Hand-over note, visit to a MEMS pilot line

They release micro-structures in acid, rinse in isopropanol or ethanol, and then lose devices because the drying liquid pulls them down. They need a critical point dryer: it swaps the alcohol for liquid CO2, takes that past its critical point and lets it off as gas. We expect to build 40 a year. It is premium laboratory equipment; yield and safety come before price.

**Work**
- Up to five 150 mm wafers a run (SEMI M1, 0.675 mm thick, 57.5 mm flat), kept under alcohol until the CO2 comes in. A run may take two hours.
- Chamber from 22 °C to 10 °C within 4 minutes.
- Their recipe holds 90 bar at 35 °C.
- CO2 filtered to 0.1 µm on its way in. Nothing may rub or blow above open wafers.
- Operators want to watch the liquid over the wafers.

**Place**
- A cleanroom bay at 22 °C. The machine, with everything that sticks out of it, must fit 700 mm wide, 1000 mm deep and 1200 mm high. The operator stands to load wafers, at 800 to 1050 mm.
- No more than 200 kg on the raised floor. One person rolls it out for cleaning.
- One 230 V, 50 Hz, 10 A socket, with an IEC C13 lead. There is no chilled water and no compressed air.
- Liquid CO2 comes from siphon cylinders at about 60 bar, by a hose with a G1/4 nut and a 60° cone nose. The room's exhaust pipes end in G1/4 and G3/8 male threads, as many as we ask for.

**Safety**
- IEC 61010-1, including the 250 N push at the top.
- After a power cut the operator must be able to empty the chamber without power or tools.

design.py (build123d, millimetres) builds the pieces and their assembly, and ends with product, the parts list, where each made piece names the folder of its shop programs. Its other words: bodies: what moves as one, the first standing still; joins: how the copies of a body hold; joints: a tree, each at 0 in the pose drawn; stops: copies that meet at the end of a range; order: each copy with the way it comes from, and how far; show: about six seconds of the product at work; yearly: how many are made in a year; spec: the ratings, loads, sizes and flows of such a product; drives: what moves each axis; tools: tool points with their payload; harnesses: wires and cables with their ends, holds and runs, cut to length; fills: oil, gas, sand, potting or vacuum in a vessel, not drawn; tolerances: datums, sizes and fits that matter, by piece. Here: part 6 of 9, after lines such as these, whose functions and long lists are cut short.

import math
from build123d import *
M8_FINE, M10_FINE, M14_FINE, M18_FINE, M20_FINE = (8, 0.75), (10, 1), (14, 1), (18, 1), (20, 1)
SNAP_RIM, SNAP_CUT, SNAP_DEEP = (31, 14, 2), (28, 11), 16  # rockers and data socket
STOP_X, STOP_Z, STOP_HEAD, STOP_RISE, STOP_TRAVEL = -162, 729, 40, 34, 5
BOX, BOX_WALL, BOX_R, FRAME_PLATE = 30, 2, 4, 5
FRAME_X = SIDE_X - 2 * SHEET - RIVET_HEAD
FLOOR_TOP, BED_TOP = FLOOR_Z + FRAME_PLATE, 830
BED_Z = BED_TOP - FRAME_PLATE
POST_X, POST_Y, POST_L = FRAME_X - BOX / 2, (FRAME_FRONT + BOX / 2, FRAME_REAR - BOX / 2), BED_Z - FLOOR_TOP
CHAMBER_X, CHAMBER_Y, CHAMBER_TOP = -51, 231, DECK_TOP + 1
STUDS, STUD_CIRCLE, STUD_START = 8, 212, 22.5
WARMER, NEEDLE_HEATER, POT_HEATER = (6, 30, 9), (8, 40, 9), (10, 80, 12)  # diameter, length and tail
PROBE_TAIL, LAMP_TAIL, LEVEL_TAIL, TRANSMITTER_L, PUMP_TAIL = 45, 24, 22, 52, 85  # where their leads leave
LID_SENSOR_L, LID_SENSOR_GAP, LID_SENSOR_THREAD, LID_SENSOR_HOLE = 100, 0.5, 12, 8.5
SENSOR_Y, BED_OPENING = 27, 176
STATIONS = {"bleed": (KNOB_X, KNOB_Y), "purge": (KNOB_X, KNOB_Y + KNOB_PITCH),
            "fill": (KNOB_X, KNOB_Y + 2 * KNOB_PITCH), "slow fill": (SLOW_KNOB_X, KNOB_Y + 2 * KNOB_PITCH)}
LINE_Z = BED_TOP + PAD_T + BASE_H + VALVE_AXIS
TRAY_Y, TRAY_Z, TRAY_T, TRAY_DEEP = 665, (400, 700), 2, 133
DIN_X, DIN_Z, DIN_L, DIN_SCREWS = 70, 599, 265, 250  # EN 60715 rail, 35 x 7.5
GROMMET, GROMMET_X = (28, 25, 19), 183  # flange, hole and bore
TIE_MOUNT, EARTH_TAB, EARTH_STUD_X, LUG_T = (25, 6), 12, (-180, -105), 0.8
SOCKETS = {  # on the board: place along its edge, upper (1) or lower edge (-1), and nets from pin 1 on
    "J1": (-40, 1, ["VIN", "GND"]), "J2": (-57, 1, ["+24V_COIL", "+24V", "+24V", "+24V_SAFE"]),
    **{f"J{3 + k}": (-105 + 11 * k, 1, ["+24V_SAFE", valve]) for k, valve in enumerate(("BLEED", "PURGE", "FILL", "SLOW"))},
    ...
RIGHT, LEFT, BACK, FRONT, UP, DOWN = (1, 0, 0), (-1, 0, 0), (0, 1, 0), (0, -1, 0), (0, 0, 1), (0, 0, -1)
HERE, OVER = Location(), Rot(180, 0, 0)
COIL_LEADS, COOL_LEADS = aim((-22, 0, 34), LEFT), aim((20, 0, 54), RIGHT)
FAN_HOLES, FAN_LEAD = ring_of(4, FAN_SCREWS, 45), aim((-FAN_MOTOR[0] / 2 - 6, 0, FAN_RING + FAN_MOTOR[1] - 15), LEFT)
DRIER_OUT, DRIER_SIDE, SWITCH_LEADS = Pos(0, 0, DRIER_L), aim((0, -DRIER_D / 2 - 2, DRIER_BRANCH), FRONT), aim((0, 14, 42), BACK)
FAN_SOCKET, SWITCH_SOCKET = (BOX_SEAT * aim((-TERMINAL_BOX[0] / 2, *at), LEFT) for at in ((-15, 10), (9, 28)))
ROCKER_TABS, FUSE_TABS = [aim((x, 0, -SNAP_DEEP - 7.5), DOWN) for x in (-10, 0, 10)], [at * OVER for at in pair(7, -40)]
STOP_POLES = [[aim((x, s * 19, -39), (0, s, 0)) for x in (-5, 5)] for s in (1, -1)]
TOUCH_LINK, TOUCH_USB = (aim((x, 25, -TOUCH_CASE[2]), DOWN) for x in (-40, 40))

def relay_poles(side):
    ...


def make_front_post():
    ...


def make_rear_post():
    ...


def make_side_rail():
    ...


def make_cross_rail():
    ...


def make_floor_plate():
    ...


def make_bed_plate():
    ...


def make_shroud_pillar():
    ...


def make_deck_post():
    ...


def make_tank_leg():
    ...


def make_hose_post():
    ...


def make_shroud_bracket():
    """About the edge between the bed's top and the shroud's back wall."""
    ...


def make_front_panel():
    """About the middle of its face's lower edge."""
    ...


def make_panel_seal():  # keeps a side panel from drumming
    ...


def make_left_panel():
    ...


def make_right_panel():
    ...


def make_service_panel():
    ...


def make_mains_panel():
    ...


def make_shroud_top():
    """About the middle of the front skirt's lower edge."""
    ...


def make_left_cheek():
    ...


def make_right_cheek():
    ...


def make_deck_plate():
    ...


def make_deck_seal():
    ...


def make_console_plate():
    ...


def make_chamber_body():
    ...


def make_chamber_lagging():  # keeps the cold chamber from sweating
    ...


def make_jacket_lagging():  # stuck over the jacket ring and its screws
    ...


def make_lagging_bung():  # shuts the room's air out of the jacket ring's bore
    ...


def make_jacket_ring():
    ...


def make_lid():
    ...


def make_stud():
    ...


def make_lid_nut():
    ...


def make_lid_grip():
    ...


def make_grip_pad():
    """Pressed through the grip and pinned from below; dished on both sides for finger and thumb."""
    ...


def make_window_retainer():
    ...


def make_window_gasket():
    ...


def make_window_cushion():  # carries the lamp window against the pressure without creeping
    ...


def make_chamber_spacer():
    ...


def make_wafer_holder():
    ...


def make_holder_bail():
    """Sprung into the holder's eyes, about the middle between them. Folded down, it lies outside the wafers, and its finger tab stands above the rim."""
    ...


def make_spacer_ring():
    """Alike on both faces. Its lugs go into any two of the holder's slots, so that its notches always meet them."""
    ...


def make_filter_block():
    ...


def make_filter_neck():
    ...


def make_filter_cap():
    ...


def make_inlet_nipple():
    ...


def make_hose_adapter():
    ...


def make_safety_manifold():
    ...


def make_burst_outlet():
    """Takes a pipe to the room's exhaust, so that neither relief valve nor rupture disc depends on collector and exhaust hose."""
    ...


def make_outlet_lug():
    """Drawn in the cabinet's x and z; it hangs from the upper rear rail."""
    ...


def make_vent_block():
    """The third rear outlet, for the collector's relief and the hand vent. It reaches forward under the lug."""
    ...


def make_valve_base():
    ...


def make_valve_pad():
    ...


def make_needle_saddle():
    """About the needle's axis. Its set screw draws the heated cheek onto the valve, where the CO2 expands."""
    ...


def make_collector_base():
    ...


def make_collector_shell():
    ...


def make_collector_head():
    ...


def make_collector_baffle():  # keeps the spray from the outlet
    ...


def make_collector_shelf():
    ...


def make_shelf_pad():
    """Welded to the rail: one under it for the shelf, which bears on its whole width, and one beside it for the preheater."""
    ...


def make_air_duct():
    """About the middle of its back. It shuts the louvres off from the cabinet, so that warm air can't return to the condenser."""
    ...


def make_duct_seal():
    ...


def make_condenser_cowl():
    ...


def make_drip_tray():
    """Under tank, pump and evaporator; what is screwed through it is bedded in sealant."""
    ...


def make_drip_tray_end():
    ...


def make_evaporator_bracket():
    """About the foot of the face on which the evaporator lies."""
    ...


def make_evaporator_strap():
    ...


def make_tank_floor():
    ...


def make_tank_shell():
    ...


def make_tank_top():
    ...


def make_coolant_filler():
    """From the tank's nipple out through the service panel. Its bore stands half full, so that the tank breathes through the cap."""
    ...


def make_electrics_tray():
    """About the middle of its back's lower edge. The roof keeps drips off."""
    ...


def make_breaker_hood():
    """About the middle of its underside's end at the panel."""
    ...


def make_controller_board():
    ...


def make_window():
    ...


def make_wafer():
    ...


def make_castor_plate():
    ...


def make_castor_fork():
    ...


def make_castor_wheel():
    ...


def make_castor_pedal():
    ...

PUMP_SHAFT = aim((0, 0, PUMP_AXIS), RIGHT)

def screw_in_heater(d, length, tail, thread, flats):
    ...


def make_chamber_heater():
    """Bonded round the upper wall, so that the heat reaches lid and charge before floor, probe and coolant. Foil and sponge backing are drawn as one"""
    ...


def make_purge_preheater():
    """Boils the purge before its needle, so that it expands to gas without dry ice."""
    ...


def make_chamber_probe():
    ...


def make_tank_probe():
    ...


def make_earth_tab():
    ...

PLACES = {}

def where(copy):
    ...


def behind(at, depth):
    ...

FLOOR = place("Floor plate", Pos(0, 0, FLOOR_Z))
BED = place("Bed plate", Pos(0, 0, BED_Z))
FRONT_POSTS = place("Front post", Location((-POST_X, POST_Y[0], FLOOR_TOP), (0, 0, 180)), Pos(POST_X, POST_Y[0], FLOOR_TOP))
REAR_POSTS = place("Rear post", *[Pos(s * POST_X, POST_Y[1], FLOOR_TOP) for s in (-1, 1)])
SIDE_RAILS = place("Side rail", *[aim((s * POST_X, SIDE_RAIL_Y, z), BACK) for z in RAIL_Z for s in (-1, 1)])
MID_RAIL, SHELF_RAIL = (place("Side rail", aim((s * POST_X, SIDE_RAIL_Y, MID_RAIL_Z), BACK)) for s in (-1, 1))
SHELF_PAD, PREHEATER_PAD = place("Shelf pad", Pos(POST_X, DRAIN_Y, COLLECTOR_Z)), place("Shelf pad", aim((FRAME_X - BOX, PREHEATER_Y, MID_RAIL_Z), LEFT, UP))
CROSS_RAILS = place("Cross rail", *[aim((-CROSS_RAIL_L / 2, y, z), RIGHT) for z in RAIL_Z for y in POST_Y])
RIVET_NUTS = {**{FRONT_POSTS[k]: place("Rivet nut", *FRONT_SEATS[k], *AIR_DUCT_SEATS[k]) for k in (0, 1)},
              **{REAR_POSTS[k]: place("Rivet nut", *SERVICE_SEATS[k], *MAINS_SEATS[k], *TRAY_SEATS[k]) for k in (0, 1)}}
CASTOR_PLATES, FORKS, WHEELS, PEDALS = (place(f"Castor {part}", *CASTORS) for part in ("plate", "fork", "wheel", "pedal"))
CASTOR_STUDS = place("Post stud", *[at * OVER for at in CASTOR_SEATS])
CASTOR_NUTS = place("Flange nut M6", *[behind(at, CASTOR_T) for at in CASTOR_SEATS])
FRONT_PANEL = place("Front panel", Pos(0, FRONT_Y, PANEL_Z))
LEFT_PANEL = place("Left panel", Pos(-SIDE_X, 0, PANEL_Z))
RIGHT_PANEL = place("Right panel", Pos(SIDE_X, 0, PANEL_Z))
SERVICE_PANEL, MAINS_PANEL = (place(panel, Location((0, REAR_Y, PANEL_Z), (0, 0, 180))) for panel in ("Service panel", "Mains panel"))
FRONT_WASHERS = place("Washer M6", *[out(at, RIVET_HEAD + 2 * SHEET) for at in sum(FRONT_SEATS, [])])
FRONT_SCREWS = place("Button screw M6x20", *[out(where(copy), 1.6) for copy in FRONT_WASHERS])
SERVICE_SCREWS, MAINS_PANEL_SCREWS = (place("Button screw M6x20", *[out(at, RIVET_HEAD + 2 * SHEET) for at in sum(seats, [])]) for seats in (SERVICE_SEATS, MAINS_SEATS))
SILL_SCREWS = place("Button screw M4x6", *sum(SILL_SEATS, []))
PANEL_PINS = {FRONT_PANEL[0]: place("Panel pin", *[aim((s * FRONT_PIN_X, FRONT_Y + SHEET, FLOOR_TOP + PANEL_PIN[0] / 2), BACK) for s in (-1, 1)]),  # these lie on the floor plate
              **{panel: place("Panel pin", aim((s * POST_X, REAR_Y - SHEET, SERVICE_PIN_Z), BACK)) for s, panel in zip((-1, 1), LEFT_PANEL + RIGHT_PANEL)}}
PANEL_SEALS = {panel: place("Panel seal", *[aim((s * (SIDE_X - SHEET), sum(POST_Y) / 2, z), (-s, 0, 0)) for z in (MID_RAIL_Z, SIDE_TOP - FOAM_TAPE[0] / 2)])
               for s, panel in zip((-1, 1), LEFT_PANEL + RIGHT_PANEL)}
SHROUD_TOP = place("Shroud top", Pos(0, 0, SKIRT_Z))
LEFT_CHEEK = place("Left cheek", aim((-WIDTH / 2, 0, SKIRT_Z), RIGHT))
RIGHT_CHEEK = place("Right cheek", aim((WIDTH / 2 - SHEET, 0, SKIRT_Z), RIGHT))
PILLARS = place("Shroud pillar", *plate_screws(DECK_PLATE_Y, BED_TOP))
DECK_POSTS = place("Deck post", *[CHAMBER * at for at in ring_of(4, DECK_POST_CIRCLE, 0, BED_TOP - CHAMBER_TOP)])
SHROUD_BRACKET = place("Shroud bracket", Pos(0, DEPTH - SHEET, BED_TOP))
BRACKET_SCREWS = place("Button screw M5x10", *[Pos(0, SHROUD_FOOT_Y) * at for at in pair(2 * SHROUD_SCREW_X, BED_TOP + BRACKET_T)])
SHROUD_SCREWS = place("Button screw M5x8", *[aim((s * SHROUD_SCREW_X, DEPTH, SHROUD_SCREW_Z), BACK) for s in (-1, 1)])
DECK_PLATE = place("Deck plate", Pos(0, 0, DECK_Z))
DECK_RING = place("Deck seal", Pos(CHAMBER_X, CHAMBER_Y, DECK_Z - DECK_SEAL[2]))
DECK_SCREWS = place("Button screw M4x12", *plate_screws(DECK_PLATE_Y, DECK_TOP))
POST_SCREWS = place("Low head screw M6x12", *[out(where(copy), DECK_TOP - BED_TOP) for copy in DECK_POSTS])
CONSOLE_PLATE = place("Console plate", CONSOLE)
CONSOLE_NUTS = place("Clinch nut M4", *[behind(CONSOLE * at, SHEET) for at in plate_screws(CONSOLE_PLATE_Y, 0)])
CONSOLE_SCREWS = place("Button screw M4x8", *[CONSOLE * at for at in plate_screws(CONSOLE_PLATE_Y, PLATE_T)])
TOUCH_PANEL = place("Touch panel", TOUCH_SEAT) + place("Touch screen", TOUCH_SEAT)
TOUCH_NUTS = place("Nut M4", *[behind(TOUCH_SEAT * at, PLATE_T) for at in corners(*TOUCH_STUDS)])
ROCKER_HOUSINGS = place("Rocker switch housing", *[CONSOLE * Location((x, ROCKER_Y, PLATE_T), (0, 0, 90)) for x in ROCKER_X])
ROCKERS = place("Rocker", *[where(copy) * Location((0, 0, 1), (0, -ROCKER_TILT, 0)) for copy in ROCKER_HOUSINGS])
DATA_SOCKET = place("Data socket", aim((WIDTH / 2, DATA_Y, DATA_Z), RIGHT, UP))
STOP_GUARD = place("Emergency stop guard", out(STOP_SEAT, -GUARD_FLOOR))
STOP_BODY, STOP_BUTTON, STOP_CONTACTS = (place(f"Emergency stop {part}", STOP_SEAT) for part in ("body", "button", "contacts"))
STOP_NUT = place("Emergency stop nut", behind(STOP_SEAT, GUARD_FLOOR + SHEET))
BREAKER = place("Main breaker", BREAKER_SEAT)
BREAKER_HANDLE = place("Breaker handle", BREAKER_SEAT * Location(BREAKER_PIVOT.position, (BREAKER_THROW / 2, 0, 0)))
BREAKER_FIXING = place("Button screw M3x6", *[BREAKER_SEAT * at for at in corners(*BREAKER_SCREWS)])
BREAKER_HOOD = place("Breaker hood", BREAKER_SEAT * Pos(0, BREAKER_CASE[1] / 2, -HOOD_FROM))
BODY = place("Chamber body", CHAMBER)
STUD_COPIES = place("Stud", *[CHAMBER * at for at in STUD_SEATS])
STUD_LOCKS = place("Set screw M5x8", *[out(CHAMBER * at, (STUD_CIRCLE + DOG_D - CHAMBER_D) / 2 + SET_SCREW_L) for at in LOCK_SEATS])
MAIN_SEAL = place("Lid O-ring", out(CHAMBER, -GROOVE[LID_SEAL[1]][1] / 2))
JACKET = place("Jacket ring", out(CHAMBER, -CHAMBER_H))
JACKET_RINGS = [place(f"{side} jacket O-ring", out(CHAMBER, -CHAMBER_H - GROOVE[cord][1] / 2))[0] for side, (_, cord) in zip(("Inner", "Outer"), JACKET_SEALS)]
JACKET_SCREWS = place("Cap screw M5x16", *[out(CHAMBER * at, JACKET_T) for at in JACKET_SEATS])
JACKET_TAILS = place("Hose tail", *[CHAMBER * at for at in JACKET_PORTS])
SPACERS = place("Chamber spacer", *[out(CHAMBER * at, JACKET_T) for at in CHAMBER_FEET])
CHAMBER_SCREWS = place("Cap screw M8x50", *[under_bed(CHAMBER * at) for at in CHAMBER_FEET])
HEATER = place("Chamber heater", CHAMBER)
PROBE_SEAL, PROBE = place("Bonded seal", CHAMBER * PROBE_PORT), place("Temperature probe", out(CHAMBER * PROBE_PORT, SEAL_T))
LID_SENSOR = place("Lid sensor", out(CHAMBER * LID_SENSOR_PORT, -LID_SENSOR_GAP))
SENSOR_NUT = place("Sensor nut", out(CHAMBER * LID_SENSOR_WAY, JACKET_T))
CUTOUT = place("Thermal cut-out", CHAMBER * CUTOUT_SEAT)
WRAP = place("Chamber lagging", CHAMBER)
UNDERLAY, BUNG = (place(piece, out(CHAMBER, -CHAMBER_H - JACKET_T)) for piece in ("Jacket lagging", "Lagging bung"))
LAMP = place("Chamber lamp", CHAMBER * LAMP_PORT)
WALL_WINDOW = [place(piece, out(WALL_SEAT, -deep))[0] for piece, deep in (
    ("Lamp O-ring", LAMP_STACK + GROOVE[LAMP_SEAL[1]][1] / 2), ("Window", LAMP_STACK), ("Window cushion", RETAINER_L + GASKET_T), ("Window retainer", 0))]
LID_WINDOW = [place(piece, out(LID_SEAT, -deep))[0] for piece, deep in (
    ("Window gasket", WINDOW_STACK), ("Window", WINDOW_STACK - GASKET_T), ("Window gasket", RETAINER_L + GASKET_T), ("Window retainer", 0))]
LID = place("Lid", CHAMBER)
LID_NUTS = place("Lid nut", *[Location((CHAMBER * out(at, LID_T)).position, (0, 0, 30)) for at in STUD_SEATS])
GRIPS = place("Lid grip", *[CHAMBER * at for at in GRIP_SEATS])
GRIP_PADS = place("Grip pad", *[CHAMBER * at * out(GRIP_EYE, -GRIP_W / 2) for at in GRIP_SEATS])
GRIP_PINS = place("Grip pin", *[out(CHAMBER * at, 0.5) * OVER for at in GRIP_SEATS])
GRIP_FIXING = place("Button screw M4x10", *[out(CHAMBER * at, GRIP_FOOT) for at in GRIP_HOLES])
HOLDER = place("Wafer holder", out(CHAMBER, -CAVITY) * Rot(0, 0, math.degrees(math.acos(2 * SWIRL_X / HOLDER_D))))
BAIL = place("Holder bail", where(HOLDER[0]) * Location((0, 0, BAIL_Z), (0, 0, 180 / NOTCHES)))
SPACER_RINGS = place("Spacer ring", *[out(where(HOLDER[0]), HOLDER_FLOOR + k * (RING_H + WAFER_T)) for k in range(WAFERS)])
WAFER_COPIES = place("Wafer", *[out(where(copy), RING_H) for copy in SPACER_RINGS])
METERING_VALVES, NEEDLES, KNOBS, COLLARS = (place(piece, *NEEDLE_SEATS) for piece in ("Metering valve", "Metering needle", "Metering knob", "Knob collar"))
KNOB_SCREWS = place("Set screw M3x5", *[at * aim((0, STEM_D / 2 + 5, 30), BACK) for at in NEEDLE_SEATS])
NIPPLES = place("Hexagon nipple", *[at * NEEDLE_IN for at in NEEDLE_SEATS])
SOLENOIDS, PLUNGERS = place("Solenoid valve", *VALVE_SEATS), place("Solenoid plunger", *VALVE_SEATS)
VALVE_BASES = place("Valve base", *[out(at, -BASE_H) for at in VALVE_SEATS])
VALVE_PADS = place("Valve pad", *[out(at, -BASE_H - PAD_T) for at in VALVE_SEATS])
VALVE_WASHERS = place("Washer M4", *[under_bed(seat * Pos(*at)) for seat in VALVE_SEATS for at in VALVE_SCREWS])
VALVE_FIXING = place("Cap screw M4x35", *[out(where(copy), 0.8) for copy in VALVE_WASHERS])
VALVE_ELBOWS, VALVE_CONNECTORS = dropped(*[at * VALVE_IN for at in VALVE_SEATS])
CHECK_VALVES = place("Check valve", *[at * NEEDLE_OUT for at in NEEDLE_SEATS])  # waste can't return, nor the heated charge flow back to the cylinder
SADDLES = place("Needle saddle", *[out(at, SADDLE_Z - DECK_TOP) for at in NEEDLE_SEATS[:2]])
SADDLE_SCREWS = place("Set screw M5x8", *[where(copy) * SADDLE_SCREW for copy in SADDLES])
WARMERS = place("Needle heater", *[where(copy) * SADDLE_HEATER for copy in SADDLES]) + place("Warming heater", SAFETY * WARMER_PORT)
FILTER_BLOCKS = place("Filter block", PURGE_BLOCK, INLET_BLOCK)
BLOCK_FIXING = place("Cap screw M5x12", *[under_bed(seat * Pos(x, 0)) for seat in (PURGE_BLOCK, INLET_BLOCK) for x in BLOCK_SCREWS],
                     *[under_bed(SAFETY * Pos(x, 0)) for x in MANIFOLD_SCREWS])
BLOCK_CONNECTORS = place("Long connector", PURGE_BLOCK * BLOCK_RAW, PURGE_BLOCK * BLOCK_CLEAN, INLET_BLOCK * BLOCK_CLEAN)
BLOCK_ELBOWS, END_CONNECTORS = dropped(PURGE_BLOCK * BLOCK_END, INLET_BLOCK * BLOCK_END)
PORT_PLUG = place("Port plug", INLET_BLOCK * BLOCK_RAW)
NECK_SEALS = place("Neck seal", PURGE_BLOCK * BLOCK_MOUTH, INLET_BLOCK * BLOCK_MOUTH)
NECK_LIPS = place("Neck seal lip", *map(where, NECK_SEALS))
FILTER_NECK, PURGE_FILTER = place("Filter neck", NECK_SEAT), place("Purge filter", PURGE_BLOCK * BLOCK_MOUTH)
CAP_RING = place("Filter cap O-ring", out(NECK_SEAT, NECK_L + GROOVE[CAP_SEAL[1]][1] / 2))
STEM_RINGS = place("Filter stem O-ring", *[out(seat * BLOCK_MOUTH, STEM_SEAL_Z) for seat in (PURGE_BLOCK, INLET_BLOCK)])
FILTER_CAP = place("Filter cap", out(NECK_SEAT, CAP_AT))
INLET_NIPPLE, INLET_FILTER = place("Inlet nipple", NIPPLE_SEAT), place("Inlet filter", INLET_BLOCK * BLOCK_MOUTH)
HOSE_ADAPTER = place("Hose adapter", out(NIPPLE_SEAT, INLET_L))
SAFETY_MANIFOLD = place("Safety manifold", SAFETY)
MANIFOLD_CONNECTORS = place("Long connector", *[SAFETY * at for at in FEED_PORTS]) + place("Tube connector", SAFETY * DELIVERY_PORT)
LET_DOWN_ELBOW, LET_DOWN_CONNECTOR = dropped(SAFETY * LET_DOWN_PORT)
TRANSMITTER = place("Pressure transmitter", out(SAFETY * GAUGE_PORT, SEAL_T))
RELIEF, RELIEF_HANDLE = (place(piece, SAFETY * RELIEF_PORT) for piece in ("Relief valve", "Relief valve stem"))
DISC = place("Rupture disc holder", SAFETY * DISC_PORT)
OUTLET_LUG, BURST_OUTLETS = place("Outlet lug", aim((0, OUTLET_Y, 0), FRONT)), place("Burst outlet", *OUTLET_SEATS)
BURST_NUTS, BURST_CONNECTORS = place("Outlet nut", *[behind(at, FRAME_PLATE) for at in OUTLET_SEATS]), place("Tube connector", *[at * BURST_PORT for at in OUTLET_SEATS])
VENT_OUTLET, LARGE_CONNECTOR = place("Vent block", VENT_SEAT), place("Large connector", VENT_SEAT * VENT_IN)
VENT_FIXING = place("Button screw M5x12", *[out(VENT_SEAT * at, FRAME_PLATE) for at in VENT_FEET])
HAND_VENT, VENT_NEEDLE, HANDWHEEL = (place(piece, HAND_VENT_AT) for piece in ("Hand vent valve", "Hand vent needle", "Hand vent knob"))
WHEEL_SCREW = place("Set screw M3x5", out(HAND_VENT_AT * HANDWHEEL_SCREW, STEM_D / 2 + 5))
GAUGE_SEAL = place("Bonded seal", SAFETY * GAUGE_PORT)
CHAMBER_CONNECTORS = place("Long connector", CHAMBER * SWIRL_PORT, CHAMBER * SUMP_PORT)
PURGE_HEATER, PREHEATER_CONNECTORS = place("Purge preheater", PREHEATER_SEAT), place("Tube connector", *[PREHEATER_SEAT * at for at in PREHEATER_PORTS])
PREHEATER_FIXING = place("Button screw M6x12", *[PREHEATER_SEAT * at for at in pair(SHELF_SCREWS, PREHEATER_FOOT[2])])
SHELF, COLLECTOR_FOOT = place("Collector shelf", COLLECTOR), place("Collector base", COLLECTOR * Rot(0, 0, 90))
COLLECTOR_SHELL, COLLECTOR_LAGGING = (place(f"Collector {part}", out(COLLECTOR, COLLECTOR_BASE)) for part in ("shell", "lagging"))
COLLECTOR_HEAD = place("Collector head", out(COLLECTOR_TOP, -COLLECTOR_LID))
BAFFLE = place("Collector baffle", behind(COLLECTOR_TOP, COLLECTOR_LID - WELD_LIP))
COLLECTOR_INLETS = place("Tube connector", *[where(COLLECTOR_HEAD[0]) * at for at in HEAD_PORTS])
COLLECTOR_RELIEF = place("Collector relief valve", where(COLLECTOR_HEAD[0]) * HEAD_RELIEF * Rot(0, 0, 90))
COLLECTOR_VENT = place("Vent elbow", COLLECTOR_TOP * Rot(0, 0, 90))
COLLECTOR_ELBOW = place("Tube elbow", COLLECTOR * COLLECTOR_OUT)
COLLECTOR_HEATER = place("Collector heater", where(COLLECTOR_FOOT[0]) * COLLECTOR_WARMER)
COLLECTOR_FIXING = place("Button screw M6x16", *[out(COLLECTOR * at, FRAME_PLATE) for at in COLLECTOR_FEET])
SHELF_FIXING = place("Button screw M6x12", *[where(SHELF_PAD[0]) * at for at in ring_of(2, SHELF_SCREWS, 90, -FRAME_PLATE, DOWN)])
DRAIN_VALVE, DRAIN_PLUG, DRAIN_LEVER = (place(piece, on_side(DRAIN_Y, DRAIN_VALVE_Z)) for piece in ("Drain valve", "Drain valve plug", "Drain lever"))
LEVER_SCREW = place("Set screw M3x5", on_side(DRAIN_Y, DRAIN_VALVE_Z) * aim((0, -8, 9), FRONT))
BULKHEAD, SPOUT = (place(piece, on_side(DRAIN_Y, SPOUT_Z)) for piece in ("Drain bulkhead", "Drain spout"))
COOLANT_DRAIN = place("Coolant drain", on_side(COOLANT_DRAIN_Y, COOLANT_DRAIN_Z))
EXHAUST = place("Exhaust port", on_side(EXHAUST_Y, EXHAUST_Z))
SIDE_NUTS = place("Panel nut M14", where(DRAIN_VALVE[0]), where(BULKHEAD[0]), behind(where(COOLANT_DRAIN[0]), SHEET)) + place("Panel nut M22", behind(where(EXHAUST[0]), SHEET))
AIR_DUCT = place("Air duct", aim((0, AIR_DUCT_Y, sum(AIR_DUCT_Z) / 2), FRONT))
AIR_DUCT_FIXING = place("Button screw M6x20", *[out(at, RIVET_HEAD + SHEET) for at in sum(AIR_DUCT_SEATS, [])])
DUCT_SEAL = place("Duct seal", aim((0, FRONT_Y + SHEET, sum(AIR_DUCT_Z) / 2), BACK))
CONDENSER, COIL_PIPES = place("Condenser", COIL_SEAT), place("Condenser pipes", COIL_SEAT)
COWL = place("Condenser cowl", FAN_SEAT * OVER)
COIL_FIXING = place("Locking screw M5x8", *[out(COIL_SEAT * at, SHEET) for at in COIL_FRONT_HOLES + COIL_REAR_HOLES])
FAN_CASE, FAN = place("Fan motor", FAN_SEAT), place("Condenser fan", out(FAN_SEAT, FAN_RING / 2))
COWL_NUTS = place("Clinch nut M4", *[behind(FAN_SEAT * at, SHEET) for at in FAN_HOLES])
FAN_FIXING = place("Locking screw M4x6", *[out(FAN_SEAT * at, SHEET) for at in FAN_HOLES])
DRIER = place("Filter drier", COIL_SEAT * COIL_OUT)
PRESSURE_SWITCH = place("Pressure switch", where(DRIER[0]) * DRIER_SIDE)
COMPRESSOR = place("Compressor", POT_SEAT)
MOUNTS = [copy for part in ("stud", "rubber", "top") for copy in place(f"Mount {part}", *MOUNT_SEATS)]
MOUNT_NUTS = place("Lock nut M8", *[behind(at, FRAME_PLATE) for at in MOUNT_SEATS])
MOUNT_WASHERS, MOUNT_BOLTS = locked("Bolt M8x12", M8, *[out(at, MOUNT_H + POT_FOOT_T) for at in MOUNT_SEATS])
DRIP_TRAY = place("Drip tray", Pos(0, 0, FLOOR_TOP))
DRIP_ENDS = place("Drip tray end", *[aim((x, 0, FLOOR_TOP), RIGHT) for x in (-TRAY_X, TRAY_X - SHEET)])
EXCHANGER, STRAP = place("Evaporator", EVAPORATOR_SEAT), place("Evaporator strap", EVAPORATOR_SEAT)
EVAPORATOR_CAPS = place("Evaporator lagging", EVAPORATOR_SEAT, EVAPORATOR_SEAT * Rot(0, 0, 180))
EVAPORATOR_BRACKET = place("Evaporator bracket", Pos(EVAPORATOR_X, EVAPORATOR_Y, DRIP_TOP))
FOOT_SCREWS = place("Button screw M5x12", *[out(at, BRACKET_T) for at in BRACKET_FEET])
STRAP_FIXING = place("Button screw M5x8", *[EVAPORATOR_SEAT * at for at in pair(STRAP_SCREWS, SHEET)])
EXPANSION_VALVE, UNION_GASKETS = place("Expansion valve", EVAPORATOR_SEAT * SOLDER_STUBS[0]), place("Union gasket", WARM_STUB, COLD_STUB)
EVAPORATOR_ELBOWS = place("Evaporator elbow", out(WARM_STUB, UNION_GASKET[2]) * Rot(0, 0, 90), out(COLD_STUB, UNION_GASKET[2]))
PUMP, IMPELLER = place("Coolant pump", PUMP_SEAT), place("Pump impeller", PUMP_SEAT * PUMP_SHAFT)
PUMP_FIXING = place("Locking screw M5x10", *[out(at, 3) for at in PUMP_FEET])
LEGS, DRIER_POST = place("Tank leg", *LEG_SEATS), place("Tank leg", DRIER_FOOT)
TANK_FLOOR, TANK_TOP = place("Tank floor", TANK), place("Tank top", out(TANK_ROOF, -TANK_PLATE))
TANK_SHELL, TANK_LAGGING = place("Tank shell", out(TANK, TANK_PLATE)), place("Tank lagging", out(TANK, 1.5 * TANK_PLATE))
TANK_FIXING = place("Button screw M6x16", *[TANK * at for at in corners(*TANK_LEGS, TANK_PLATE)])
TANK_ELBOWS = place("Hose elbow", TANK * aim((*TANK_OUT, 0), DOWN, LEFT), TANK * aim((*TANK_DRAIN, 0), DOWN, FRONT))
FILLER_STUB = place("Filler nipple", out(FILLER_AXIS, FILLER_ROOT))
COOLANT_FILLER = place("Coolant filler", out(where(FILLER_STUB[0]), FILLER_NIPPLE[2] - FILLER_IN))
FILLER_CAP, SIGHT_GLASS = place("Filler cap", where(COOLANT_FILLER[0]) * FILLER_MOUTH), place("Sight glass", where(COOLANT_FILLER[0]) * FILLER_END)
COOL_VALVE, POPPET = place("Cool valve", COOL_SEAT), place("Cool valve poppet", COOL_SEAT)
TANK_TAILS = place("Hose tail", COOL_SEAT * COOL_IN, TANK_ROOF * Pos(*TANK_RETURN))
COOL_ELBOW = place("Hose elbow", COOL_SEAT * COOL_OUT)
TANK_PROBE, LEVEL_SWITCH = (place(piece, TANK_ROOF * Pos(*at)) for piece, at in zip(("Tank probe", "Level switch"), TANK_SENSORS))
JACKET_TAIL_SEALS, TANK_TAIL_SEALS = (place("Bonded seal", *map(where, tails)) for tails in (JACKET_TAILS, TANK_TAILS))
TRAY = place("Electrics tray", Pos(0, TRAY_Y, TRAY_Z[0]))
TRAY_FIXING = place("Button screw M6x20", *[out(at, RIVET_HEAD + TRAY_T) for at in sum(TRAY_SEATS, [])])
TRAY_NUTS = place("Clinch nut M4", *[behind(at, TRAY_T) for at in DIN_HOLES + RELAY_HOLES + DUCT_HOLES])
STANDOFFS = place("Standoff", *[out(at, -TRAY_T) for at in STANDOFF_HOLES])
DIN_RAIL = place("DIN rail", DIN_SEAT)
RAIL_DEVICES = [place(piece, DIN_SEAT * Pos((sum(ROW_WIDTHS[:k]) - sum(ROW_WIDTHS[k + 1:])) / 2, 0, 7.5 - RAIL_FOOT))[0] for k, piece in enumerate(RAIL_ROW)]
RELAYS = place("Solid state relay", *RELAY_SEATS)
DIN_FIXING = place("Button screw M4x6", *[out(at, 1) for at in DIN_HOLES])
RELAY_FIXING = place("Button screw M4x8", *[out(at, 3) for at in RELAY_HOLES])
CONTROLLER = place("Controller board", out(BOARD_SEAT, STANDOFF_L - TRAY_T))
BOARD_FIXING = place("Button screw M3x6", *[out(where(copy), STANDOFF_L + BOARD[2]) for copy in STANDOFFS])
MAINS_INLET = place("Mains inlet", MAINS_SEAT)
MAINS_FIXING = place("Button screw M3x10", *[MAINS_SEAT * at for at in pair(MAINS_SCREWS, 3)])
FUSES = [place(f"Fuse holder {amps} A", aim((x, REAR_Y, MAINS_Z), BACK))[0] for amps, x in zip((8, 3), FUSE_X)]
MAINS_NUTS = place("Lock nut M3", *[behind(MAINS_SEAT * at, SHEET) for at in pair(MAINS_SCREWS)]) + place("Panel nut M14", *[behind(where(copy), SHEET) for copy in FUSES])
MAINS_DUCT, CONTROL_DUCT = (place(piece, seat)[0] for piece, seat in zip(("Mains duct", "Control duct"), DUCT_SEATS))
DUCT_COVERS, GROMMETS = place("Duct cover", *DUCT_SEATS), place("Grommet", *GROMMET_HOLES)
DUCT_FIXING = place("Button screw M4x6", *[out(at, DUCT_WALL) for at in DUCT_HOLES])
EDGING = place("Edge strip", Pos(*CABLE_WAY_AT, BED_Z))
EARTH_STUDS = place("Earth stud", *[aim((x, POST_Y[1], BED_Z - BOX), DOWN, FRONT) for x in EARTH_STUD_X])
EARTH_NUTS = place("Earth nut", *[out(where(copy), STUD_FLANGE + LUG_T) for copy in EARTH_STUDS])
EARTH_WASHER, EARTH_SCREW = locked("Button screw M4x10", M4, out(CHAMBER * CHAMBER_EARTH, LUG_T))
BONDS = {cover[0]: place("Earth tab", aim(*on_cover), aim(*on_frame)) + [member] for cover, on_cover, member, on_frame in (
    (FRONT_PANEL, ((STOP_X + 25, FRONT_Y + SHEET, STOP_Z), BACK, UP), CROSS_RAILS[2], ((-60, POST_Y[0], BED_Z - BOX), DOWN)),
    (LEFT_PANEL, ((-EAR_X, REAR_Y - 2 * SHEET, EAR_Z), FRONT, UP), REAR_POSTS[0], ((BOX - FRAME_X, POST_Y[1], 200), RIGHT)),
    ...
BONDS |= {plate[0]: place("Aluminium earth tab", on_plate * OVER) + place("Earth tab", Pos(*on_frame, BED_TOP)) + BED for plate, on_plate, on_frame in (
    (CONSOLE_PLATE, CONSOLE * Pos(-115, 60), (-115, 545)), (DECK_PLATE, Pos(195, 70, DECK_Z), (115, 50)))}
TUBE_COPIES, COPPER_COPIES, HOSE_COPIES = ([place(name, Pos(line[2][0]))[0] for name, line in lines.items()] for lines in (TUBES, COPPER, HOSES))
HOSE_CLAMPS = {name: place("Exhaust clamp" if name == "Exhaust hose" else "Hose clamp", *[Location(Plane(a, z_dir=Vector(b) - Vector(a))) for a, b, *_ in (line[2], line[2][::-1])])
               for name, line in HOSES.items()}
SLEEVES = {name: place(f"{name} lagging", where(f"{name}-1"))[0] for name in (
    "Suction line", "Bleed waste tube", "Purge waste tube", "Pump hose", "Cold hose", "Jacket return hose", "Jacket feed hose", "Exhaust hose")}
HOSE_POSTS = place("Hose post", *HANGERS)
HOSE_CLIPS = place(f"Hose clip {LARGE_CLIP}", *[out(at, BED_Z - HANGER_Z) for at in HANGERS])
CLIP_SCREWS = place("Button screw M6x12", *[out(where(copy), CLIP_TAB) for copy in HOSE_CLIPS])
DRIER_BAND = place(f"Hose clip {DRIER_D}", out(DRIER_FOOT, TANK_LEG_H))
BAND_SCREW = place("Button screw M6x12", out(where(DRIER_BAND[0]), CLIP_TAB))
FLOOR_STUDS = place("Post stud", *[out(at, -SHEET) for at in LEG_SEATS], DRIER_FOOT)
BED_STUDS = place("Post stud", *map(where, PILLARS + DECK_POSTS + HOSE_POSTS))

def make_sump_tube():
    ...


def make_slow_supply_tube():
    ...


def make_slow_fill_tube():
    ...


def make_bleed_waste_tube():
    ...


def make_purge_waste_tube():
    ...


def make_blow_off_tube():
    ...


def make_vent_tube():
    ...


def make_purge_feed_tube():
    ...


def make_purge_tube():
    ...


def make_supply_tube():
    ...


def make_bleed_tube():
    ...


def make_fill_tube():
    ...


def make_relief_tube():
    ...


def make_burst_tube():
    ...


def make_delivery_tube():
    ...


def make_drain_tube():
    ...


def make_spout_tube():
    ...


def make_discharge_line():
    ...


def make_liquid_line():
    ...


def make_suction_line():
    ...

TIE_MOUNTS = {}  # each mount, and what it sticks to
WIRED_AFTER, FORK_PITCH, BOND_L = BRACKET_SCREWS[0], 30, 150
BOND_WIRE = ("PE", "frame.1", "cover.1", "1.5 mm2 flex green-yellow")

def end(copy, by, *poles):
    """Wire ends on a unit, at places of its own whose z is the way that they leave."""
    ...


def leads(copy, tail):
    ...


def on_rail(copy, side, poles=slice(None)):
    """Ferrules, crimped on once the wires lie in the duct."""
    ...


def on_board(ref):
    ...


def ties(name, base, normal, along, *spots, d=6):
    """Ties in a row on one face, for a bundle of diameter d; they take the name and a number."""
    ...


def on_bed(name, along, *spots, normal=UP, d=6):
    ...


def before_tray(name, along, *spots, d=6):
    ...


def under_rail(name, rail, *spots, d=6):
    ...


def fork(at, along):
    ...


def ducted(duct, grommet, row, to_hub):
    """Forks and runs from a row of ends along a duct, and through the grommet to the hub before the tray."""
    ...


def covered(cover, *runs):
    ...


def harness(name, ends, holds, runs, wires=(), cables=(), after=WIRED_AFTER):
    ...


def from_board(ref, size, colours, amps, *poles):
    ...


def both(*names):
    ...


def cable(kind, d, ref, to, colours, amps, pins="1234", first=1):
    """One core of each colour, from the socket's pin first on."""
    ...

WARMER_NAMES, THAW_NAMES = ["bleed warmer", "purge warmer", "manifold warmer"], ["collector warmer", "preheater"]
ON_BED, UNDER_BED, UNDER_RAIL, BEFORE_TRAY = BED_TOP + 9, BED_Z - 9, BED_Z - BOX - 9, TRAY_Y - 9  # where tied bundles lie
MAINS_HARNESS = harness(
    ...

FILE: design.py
    [("L_IN", "inlet.1", "breaker.3", "1.5 mm2 brown", 6.6), ("N_IN", "inlet.2", "breaker.4", "1.5 mm2 blue", 6.6), ("N", "breaker.2", "neutral.1", "1.5 mm2 blue", 6.6),
     ("L", "breaker.1", "load fuse.1", "1.5 mm2 brown", 6.6), ("L", "load fuse.1", "supply fuse.1", "1 mm2 brown", 0.6),
     ("L_SUPPLY", "supply fuse.2", "supply.1", "0.75 mm2 brown", 0.6), ("N", "neutral.2", "supply.2", "0.75 mm2 blue", 0.6),
     ("L_LOAD", "load fuse.2", "contactor.1", "1.5 mm2 brown", 6), ("L_SAFE", "contactor.3", "line.1", "1.5 mm2 brown", 6),
     ("L_SAFE", "line.2", "cut-out.1", "1 mm2 PTFE brown", 3.5), ("L_CUT", "cut-out.2", "heat.1", "1 mm2 PTFE black", 3.5),
     ("L_HEAT", "heat.2", "heater.1", "1 mm2 PTFE black", 3.5), ("N", "neutral.3", "heater.2", "1 mm2 PTFE blue", 3.5),
     ("L_SAFE", "line.3", "warm.1", "1 mm2 brown", 0.8), ("L_WARM", "warm.2", "warmers.1", "1 mm2 black", 0.8),
     *[wire for k, (name, amps) in enumerate(zip(WARMER_NAMES, (0.35, 0.35, 0.1))) for wire in (
         ("L_WARM", f"warmers.{k + 2}", f"{name}.1", "0.75 mm2 PTFE black", amps), ("N", f"neutral.{k + 4}", f"{name}.2", "0.75 mm2 PTFE blue", amps))],
     ("L_SAFE", "line.4", "thaw.1", "1 mm2 brown", 3.3), ("L_THAW", "thaw.2", "thawers.1", "1 mm2 black", 3.3),
     *[wire for k, (name, amps) in enumerate(zip(THAW_NAMES, (1.1, 2.2))) for wire in (
         ("L_THAW", f"thawers.{k + 2}", f"{name}.1", "0.75 mm2 PTFE black", amps), ("N", f"neutral.{k + 7}", f"{name}.2", "0.75 mm2 PTFE blue", amps))],
     ("L_SAFE", "line.5", "chill.1", "1 mm2 brown", 1.7), ("L_CHILL", "chill.2", "compressor.1", "1 mm2 flex black", 1.7), ("N", "neutral.9", "compressor.2", "1 mm2 flex blue", 1.7),
     ("PE", "inlet.3", "main stud.1", "1.5 mm2 green-yellow"),
     *[("PE", f"earth.{k + 5}", f"{name}.3", "0.75 mm2 PTFE green-yellow") for k, name in enumerate(WARMER_NAMES + THAW_NAMES)],
     *[("PE", f"earth.{k + 1}", pole, "1.5 mm2 green-yellow") for k, pole in enumerate(("tray stud.1", "supply.3", "chamber.1", "compressor.3"))]])

VALVE_NAMES, THERMOCOUPLE = [f"{name} valve" for name in STATIONS], ("2x0.22 thermocouple cable type J", 3)
CONTROL_ROW = {
    "supply": on_rail("Power supply-1", -1), "contactor": on_rail("Contactor-1", -1, slice(3, 6, 2)), **{ref: on_board(ref) for ref in SOCKETS if SOCKETS[ref][1] > 0},
    **{name: on_rail(f"Interface relay-{k + 1}", -1) for k, name in enumerate(("warm", "thaw"))},
    **{name: end(copy, "ferrule", *relay_poles(-1)) for name, copy in zip(("heat", "chill"), RELAYS)}}
CONTROL_FORKS, CONTROL_DROPS = ducted(CONTROL_DUCT, GROMMETS[1], CONTROL_ROW, 125)
CONTROL_HARNESS = harness(
    "Control",
    {**CONTROL_ROW, **{name: end(copy, "lead", COIL_LEADS) for name, copy in zip(VALVE_NAMES, SOLENOIDS)}, "lamp": leads(LAMP[0], LAMP_TAIL), "probe": leads(PROBE[0], PROBE_TAIL),
     "lid sensor": end(LID_SENSOR[0], "lead", behind(HERE, LID_SENSOR_L)),
     "transmitter": end(TRANSMITTER[0], "M12 4", Pos(0, 0, TRANSMITTER_L)), "touch panel": end(TOUCH_PANEL[0], "pluggable 3.81 4", TOUCH_LINK),
     **{f"rocker {k + 1}": end(copy, "spade 4.8", *ROCKER_TABS) for k, copy in enumerate(ROCKER_HOUSINGS)},
     **{name: end(STOP_CONTACTS[0], "ferrule", *poles) for name, poles in zip(("stop in", "stop out"), STOP_POLES)}},
    {**CONTROL_FORKS, **before_tray("up", UP, (GROMMET_X - 10, 600), d=14), **before_tray("high", LEFT, (85, 645), d=14), "riser": fork((40, 652, 700), UP),
     **on_bed("right", FRONT, (88, 600), (90, 490), (135, 415), (135, 315), (135, 210)), **ties("roof", TRAY[0], UP, LEFT, (-30, 690, TRAY_Z[1]), (-130, 690, TRAY_Z[1]), d=8),
     **on_bed("left", FRONT, (-215, 620), (-208, 480), (-224, 345), (-224, 235), (-224, 125)), **under_rail("rail", SIDE_RAILS[2], 640, 510, 380, 250), "stop": fork((STOP_X, 110, STOP_Z), FRONT),
     "rockers": fork((-171, 565, 895), (0, -0.64, 0.77)),
     **on_bed("under", RIGHT, (-160, CHAMBER_Y - SENSOR_Y), normal=DOWN, d=3)},
    [*CONTROL_DROPS,
     *covered("grey spiral",
              ["hub", 205, dict(y=605), dict(z=565), dict(x=GROMMET_X - 10, y=652), "up 1", 140, dict(z=645), "high 1", 105, dict(x=40), "riser", 235, dict(z=810), dict(x=88, z=ON_BED + 15), "right 1", "right 2", "right 3", "right 4", "right 5"],
              ["riser", 160, dict(z=740), dict(x=10, y=690), dict(x=0, z=710), "roof 1", "roof 2", 290, dict(x=-175), dict(z=ON_BED + 15), dict(x=-215, y=660, z=ON_BED), "left 1", "left 2"],
              ["roof 2", 180, dict(x=-170), dict(x=-210, y=695, z=745), dict(x=-POST_X, y=680, z=UNDER_RAIL), "rail 1", "rail 2", "rail 3", "rail 4", 240, dict(y=215), dict(x=-190, y=190, z=700), dict(x=STOP_X, y=145, z=STOP_Z), "stop"]),
     *covered("grey sleeve",
              *[[name, 120, dict(x=135), dict(z=ON_BED), f"right {5 - k}"] for k, name in enumerate(VALVE_NAMES[:3])],
              [VALVE_NAMES[3], 160, dict(x=-232), dict(y=400, z=850), dict(x=-208, y=420, z=ON_BED), "left 2"],
              ["left 2", 142, dict(y=415), dict(x=-224, y=395), "left 3", "left 4", "left 5", 150, dict(y=100), dict(x=-182, z=915), "lamp"],
              ["left 1", 130, dict(y=590), dict(x=-171, y=590, z=865), "rockers"], ["right 1", 265, dict(y=550), dict(x=170, y=590, z=880), "rocker 3"]),
     *covered(None,
              ["rockers", 70, "rocker 1"], ["rockers", 70, "rocker 2"], ["riser", 295, dict(z=820), dict(x=where(TRANSMITTER[0]).position.X, y=665, z=LINE_Z), "transmitter"], ["right 1", 345, dict(y=560), dict(x=40, y=600, z=900), dict(x=-40, y=640), "touch panel"],
              ["rail 4", 115, dict(y=CHAMBER_Y - SENSOR_Y), dict(x=-195), "under 1", 160, dict(x=-90, z=785), dict(x=CHAMBER_X, y=CHAMBER_Y), "probe"],
              ["rail 4", 125, dict(y=CHAMBER_Y - 5), dict(x=CHAMBER_X - STUD_CIRCLE / 2, y=CHAMBER_Y), "lid sensor"],
              ["stop in", 105, dict(z=STOP_Z + 38), dict(y=75), "stop"], ["stop out", 105, dict(z=STOP_Z - 38), dict(y=75), "stop"])],
    [*from_board("J1", "1 mm2", ("red", "black"), 3.5, *both("supply")), *from_board("J2", "0.75 mm2", ("orange", "red", "red", "orange"), 2.9, "stop out.1", *both("stop in"), "stop out.2"),
     *[wire for k, name in enumerate(VALVE_NAMES) for wire in from_board(f"J{3 + k}", "0.5 mm2", ("red", "white"), 0.42, *both(name))],
     *from_board("J7", "0.5 mm2", ("red", "white"), 0.23, *both("contactor")), *from_board("J8", "0.25 mm2", ("red", "white"), 0.04, *both("lamp")),
     *from_board("J9", "0.25 mm2", ("red", "white"), 0.01, *both("heat", "chill", "warm", "thaw")),
     *from_board("J10", "0.5 mm2", ("red", "yellow", "violet", "grey", "black"), 0.04, "rocker 3.1", "rocker 1.2", "rocker 2.2", "rocker 3.2", "rocker 3.3"),
     *[(net, f"rocker {a}.{pin}", f"rocker {b}.{pin}", f"0.5 mm2 {colour}", 0.03) for a, b in ((3, 1), (1, 2)) for net, pin, colour in (("+24V_AUX", 1, "red"), ("GND", 3, "black"))]],
    [cable("4x0.25 twisted-pair cable", 4.6, "J11", "touch panel", ("brown", "white", "green", "yellow"), 0.25),
     cable("2x0.25 twisted-pair cable", 4, "J12", "transmitter", ("brown", "blue"), 0.02, pins="13", first=4),
     cable("3x0.14 cable", 3, "J12", "lid sensor", ("brown", "black", "blue"), 0.02), cable(*THERMOCOUPLE, "J13", "probe", ("black", "white"), 0)])

HARNESSES = [
    MAINS_HARNESS, CONTROL_HARNESS,
    harness("Contactor link", {name: on_rail("Contactor-1", -1, slice(k, k + 1)) for name, k in (("first", 0), ("third", 2))}, {},
            [{"via": ["first", 0, dict(z=DIN_Z - 55.5), dict(x=where("Contactor-1").position.X - 12), "third"], "dressed": True}], [("L_LINK", "first.1", "third.1", "1 mm2 brown", 6)]),

    harness("Fan cable", {"box": end(COMPRESSOR[0], "Mini-Fit 3", FAN_SOCKET), "fan": end(FAN_CASE[0], "lead", FAN_LEAD)}, {},
            covered(None, ["fan", 160, dict(x=-112), dict(y=275, z=245), "box"]),
            cables=[{"kind": "3x0.75 cable", "d": 5.7, "from": "box", "to": "fan",
                     "cores": [["L_CHILL", "1", "1", "brown", 0.25], ["N", "2", "2", "blue", 0.25], ["PE", "3", "3", "green-yellow", 0]]}]),
    harness("Pressure switch leads", {"box": end(COMPRESSOR[0], "Mini-Fit 2", SWITCH_SOCKET), "switch": end(PRESSURE_SWITCH[0], "lead", SWITCH_LEADS)}, {},
            covered("sleeve", ["switch", 150, "box"]), [("L_CHILL", "box.1", "switch.1", "0.75 mm2 black", 1.45), ("L_RUN", "box.2", "switch.2", "0.75 mm2 brown", 1.45)]),
    harness("Pump cable", {"J14": on_board("J14"), "pump": end(PUMP[0], "lead", behind(PUMP_SHAFT, PUMP_TAIL))},
            {**ties("rail", CROSS_RAILS[1], UP, RIGHT, *[(x, POST_Y[1], FLOOR_TOP + BOX) for x in (-130, 5, 140)], d=5),
             **ties("post", REAR_POSTS[1], LEFT, UP, *[(FRAME_X - BOX, POST_Y[1], z) for z in (200, 325)], d=5)},
            covered(None, ["pump", 145, dict(x=-165), dict(y=POST_Y[1]), "rail 1", "rail 2", "rail 3", 110, dict(x=200), "post 1", "post 2", 265, dict(z=365), dict(x=170, y=682), dict(x=105, y=680), "J14"]),
            cables=[cable("2x0.5 cable", 5, "J14", "pump", ("red", "black"), 0.83)]),
    harness("Cool valve leads", {"J15": on_board("J15"), "valve": end(COOL_VALVE[0], "lead", COOL_LEADS)}, {},
            covered("grey sleeve", ["valve", 145, dict(x=110), dict(y=650, z=367), dict(x=83, y=680), "J15"]), from_board("J15", "0.5 mm2", ("red", "white"), 0.33, *both("valve"))),
    harness("Level cable", {"J16": on_board("J16"), "switch": leads(LEVEL_SWITCH[0], LEVEL_TAIL)}, {}, covered(None, ["switch", 205, dict(z=392), dict(x=120, y=660), dict(x=16, y=680, z=370), "J16"]),
            cables=[cable("3x0.14 cable", 3.5, "J16", "switch", ("brown", "black", "blue"), 0.02)]),
    harness("Tank probe cable", {"J17": on_board("J17"), "probe": leads(TANK_PROBE[0], PROBE_TAIL)}, {}, covered(None, ["probe", 195, dict(z=412), dict(x=12, y=640), dict(x=-8, z=360), dict(x=-16, y=680), "J17"]),
            cables=[cable(*THERMOCOUPLE, "J17", "probe", ("black", "white"), 0)]),
    harness("Data lead", {"socket": end(DATA_SOCKET[0], "lead", behind(HERE, SNAP_DEEP)), "panel": end(TOUCH_PANEL[0], "USB-A", TOUCH_USB)},
            {**on_bed("rear", LEFT, (145, 732), d=4), **on_bed("bed", FRONT, (88, 690), d=4)},
            covered(None, ["socket", 115, "rear 1", 88, dict(x=88), "bed 1", 220, dict(y=660), dict(x=40, y=660, z=900), dict(y=620, z=925), "panel"]),
            cables=[{"kind": "USB cable", "d": 4, "from": "socket", "to": "panel", "amps": 0.5}], after=DATA_SOCKET[0]),
    *[harness(f"{cover[:-2]} bond", {name: end(tab, "spade 6.3", Pos(0, 0, EARTH_TAB)) for name, tab in zip(("cover", "frame"), bond)}, {},
              covered(None, ["frame", BOND_L, "cover"]), [BOND_WIRE]) for cover, bond in BONDS.items()]]
TRAY_MOUNTS, SHELF_MOUNTS = ([mount for mount, base in TIE_MOUNTS.items() if base in piece] for piece in (TRAY, SHELF))
BED_MOUNTS = [mount for mount in TIE_MOUNTS if where(mount).position.Z > BED_Z]
FRAME_MOUNTS = [mount for mount in TIE_MOUNTS if mount not in TRAY_MOUNTS + SHELF_MOUNTS + BED_MOUNTS]


def copies(piece, shape):
    return [at * shape for at in PLACES[piece]]


if __name__ == "__main__":
    assembly = Compound(children=[
        *copies("Floor plate", make_floor_plate()),  # Floor plate
        *copies("Bed plate", make_bed_plate()),  # Bed plate
        *copies("Front post", make_front_post()),  # Front post
        *copies("Rear post", make_rear_post()),  # Rear post
        *copies("Side rail", make_side_rail()),  # Side rail
        *copies("Shelf pad", make_shelf_pad()),  # Shelf pad
        *copies("Cross rail", make_cross_rail()),  # Cross rail
        *copies("Duct seal", make_duct_seal()),  # Duct seal
        *copies("Panel seal", make_panel_seal()),  # Panel seal
        *copies("Earth tab", make_earth_tab()),  # Earth tab
        *copies("Aluminium earth tab", make_earth_tab()),  # Aluminium earth tab
        *copies("Front panel", make_front_panel()),  # Front panel
        *copies("Left panel", make_left_panel()),  # Left panel
        *copies("Right panel", make_right_panel()),  # Right panel
        *copies("Service panel", make_service_panel()),  # Service panel
        *copies("Mains panel", make_mains_panel()),  # Mains panel
        *copies("Shroud top", make_shroud_top()),  # Shroud top
        *copies("Left cheek", make_left_cheek()),  # Left cheek
        *copies("Right cheek", make_right_cheek()),  # Right cheek
        *copies("Shroud bracket", make_shroud_bracket()),  # Shroud bracket
        *copies("Shroud pillar", make_shroud_pillar()),  # Shroud pillar
        *copies("Deck post", make_deck_post()),  # Deck post
        *copies("Deck plate", make_deck_plate()),  # Deck plate
        *copies("Deck seal", make_deck_seal()),  # Deck seal
        *copies("Console plate", make_console_plate()),  # Console plate
        *copies("Chamber body", make_chamber_body()),  # Chamber body
        *copies("Stud", make_stud()),  # Stud
        *copies("Lid", make_lid()),  # Lid
        *copies("Lid nut", make_lid_nut()),  # Lid nut
        *copies("Lid grip", make_lid_grip()),  # Lid grip
        *copies("Grip pad", make_grip_pad()),  # Grip pad
        *copies("Window retainer", make_window_retainer()),  # Window retainer
        *copies("Window gasket", make_window_gasket()),  # Window gasket
        *copies("Window cushion", make_window_cushion()),  # Window cushion
        *copies("Jacket ring", make_jacket_ring()),  # Jacket ring
        *copies("Chamber spacer", make_chamber_spacer()),  # Chamber spacer
        *copies("Chamber lagging", make_chamber_lagging()),  # Chamber lagging
        *copies("Jacket lagging", make_jacket_lagging()),  # Jacket lagging
        *copies("Lagging bung", make_lagging_bung()),  # Lagging bung
        *copies("Wafer holder", make_wafer_holder()),  # Wafer holder
        *copies("Holder bail", make_holder_bail()),  # Holder bail
        *copies("Spacer ring", make_spacer_ring()),  # Spacer ring
        *copies("Filter block", make_filter_block()),  # Filter block
        *copies("Filter neck", make_filter_neck()),  # Filter neck
        *copies("Filter cap", make_filter_cap()),  # Filter cap
        *copies("Inlet nipple", make_inlet_nipple()),  # Inlet nipple
        *copies("Hose adapter", make_hose_adapter()),  # Hose adapter
        *copies("Safety manifold", make_safety_manifold()),  # Safety manifold
        *copies("Burst outlet", make_burst_outlet()),  # Burst outlet
        *copies("Outlet lug", make_outlet_lug()),  # Outlet lug
        *copies("Vent block", make_vent_block()),  # Vent block
        *copies("Valve base", make_valve_base()),  # Valve base
        *copies("Valve pad", make_valve_pad()),  # Valve pad
        *copies("Needle saddle", make_needle_saddle()),  # Needle saddle
        *copies("Sump tube", make_sump_tube()),  # Sump tube
        *copies("Slow supply tube", make_slow_supply_tube()),  # Slow supply tube
        *copies("Slow fill tube", make_slow_fill_tube()),  # Slow fill tube
        *copies("Bleed waste tube", make_bleed_waste_tube()),  # Bleed waste tube
        *copies("Purge waste tube", make_purge_waste_tube()),  # Purge waste tube
        *copies("Blow-off tube", make_blow_off_tube()),  # Blow-off tube
        *copies("Vent tube", make_vent_tube()),  # Vent tube
        *copies("Purge feed tube", make_purge_feed_tube()),  # Purge feed tube
        *copies("Purge tube", make_purge_tube()),  # Purge tube
        *copies("Supply tube", make_supply_tube()),  # Supply tube
        *copies("Bleed tube", make_bleed_tube()),  # Bleed tube
        *copies("Fill tube", make_fill_tube()),  # Fill tube
        *copies("Relief tube", make_relief_tube()),  # Relief tube
        *copies("Burst tube", make_burst_tube()),  # Burst tube
        *copies("Delivery tube", make_delivery_tube()),  # Delivery tube
        *copies("Drain tube", make_drain_tube()),  # Drain tube
        *copies("Spout tube", make_spout_tube()),  # Spout tube
        *copies("Collector base", make_collector_base()),  # Collector base
        *copies("Collector shell", make_collector_shell()),  # Collector shell
        *copies("Collector head", make_collector_head()),  # Collector head
        *copies("Collector baffle", make_collector_baffle()),  # Collector baffle
        *copies("Collector shelf", make_collector_shelf()),  # Collector shelf
        *copies("Air duct", make_air_duct()),  # Air duct
        *copies("Condenser cowl", make_condenser_cowl()),  # Condenser cowl
        *copies("Drip tray", make_drip_tray()),  # Drip tray
        *copies("Drip tray end", make_drip_tray_end()),  # Drip tray end
        *copies("Evaporator bracket", make_evaporator_bracket()),  # Evaporator bracket
        *copies("Evaporator strap", make_evaporator_strap()),  # Evaporator strap
        *copies("Discharge line", make_discharge_line()),  # Discharge line
        *copies("Liquid line", make_liquid_line()),  # Liquid line
        *copies("Suction line", make_suction_line()),  # Suction line
        *copies("Tank floor", make_tank_floor()),  # Tank floor

        *copies("Tank shell", make_tank_shell()),  # Tank shell
        *copies("Tank top", make_tank_top()),  # Tank top
        *copies("Coolant filler", make_coolant_filler()),  # Coolant filler
        *copies("Tank leg", make_tank_leg()),  # Tank leg
        *copies("Hose post", make_hose_post()),  # Hose post
        *copies("Electrics tray", make_electrics_tray()),  # Electrics tray
        *copies("Breaker hood", make_breaker_hood()),  # Breaker hood
        *copies("Controller board", make_controller_board()),  # Controller board
        *copies("Castor plate", make_castor_plate()),  # Castor plate
        *copies("Castor fork", make_castor_fork()),  # Castor fork
        *copies("Castor wheel", make_castor_wheel()),  # Castor wheel
        *copies("Castor pedal", make_castor_pedal()),  # Castor pedal
        *copies("Window", make_window()),  # Window
        *copies("Wafer", make_wafer()),  # Wafer
        *copies("Chamber heater", make_chamber_heater()),  # Chamber heater
        *copies("Purge preheater", make_purge_preheater()),  # Purge preheater
        *copies("Warming heater", screw_in_heater(*WARMER, M10_FINE, 12)),  # Warming heater
        *copies("Needle heater", screw_in_heater(*NEEDLE_HEATER, M10_FINE, 12)),  # Needle heater
        *copies("Collector heater", screw_in_heater(*POT_HEATER, M14_FINE, 17)),  # Collector heater
        *copies("Temperature probe", make_chamber_probe()),  # Temperature probe
        *copies("Tank probe", make_tank_probe()),  # Tank probe
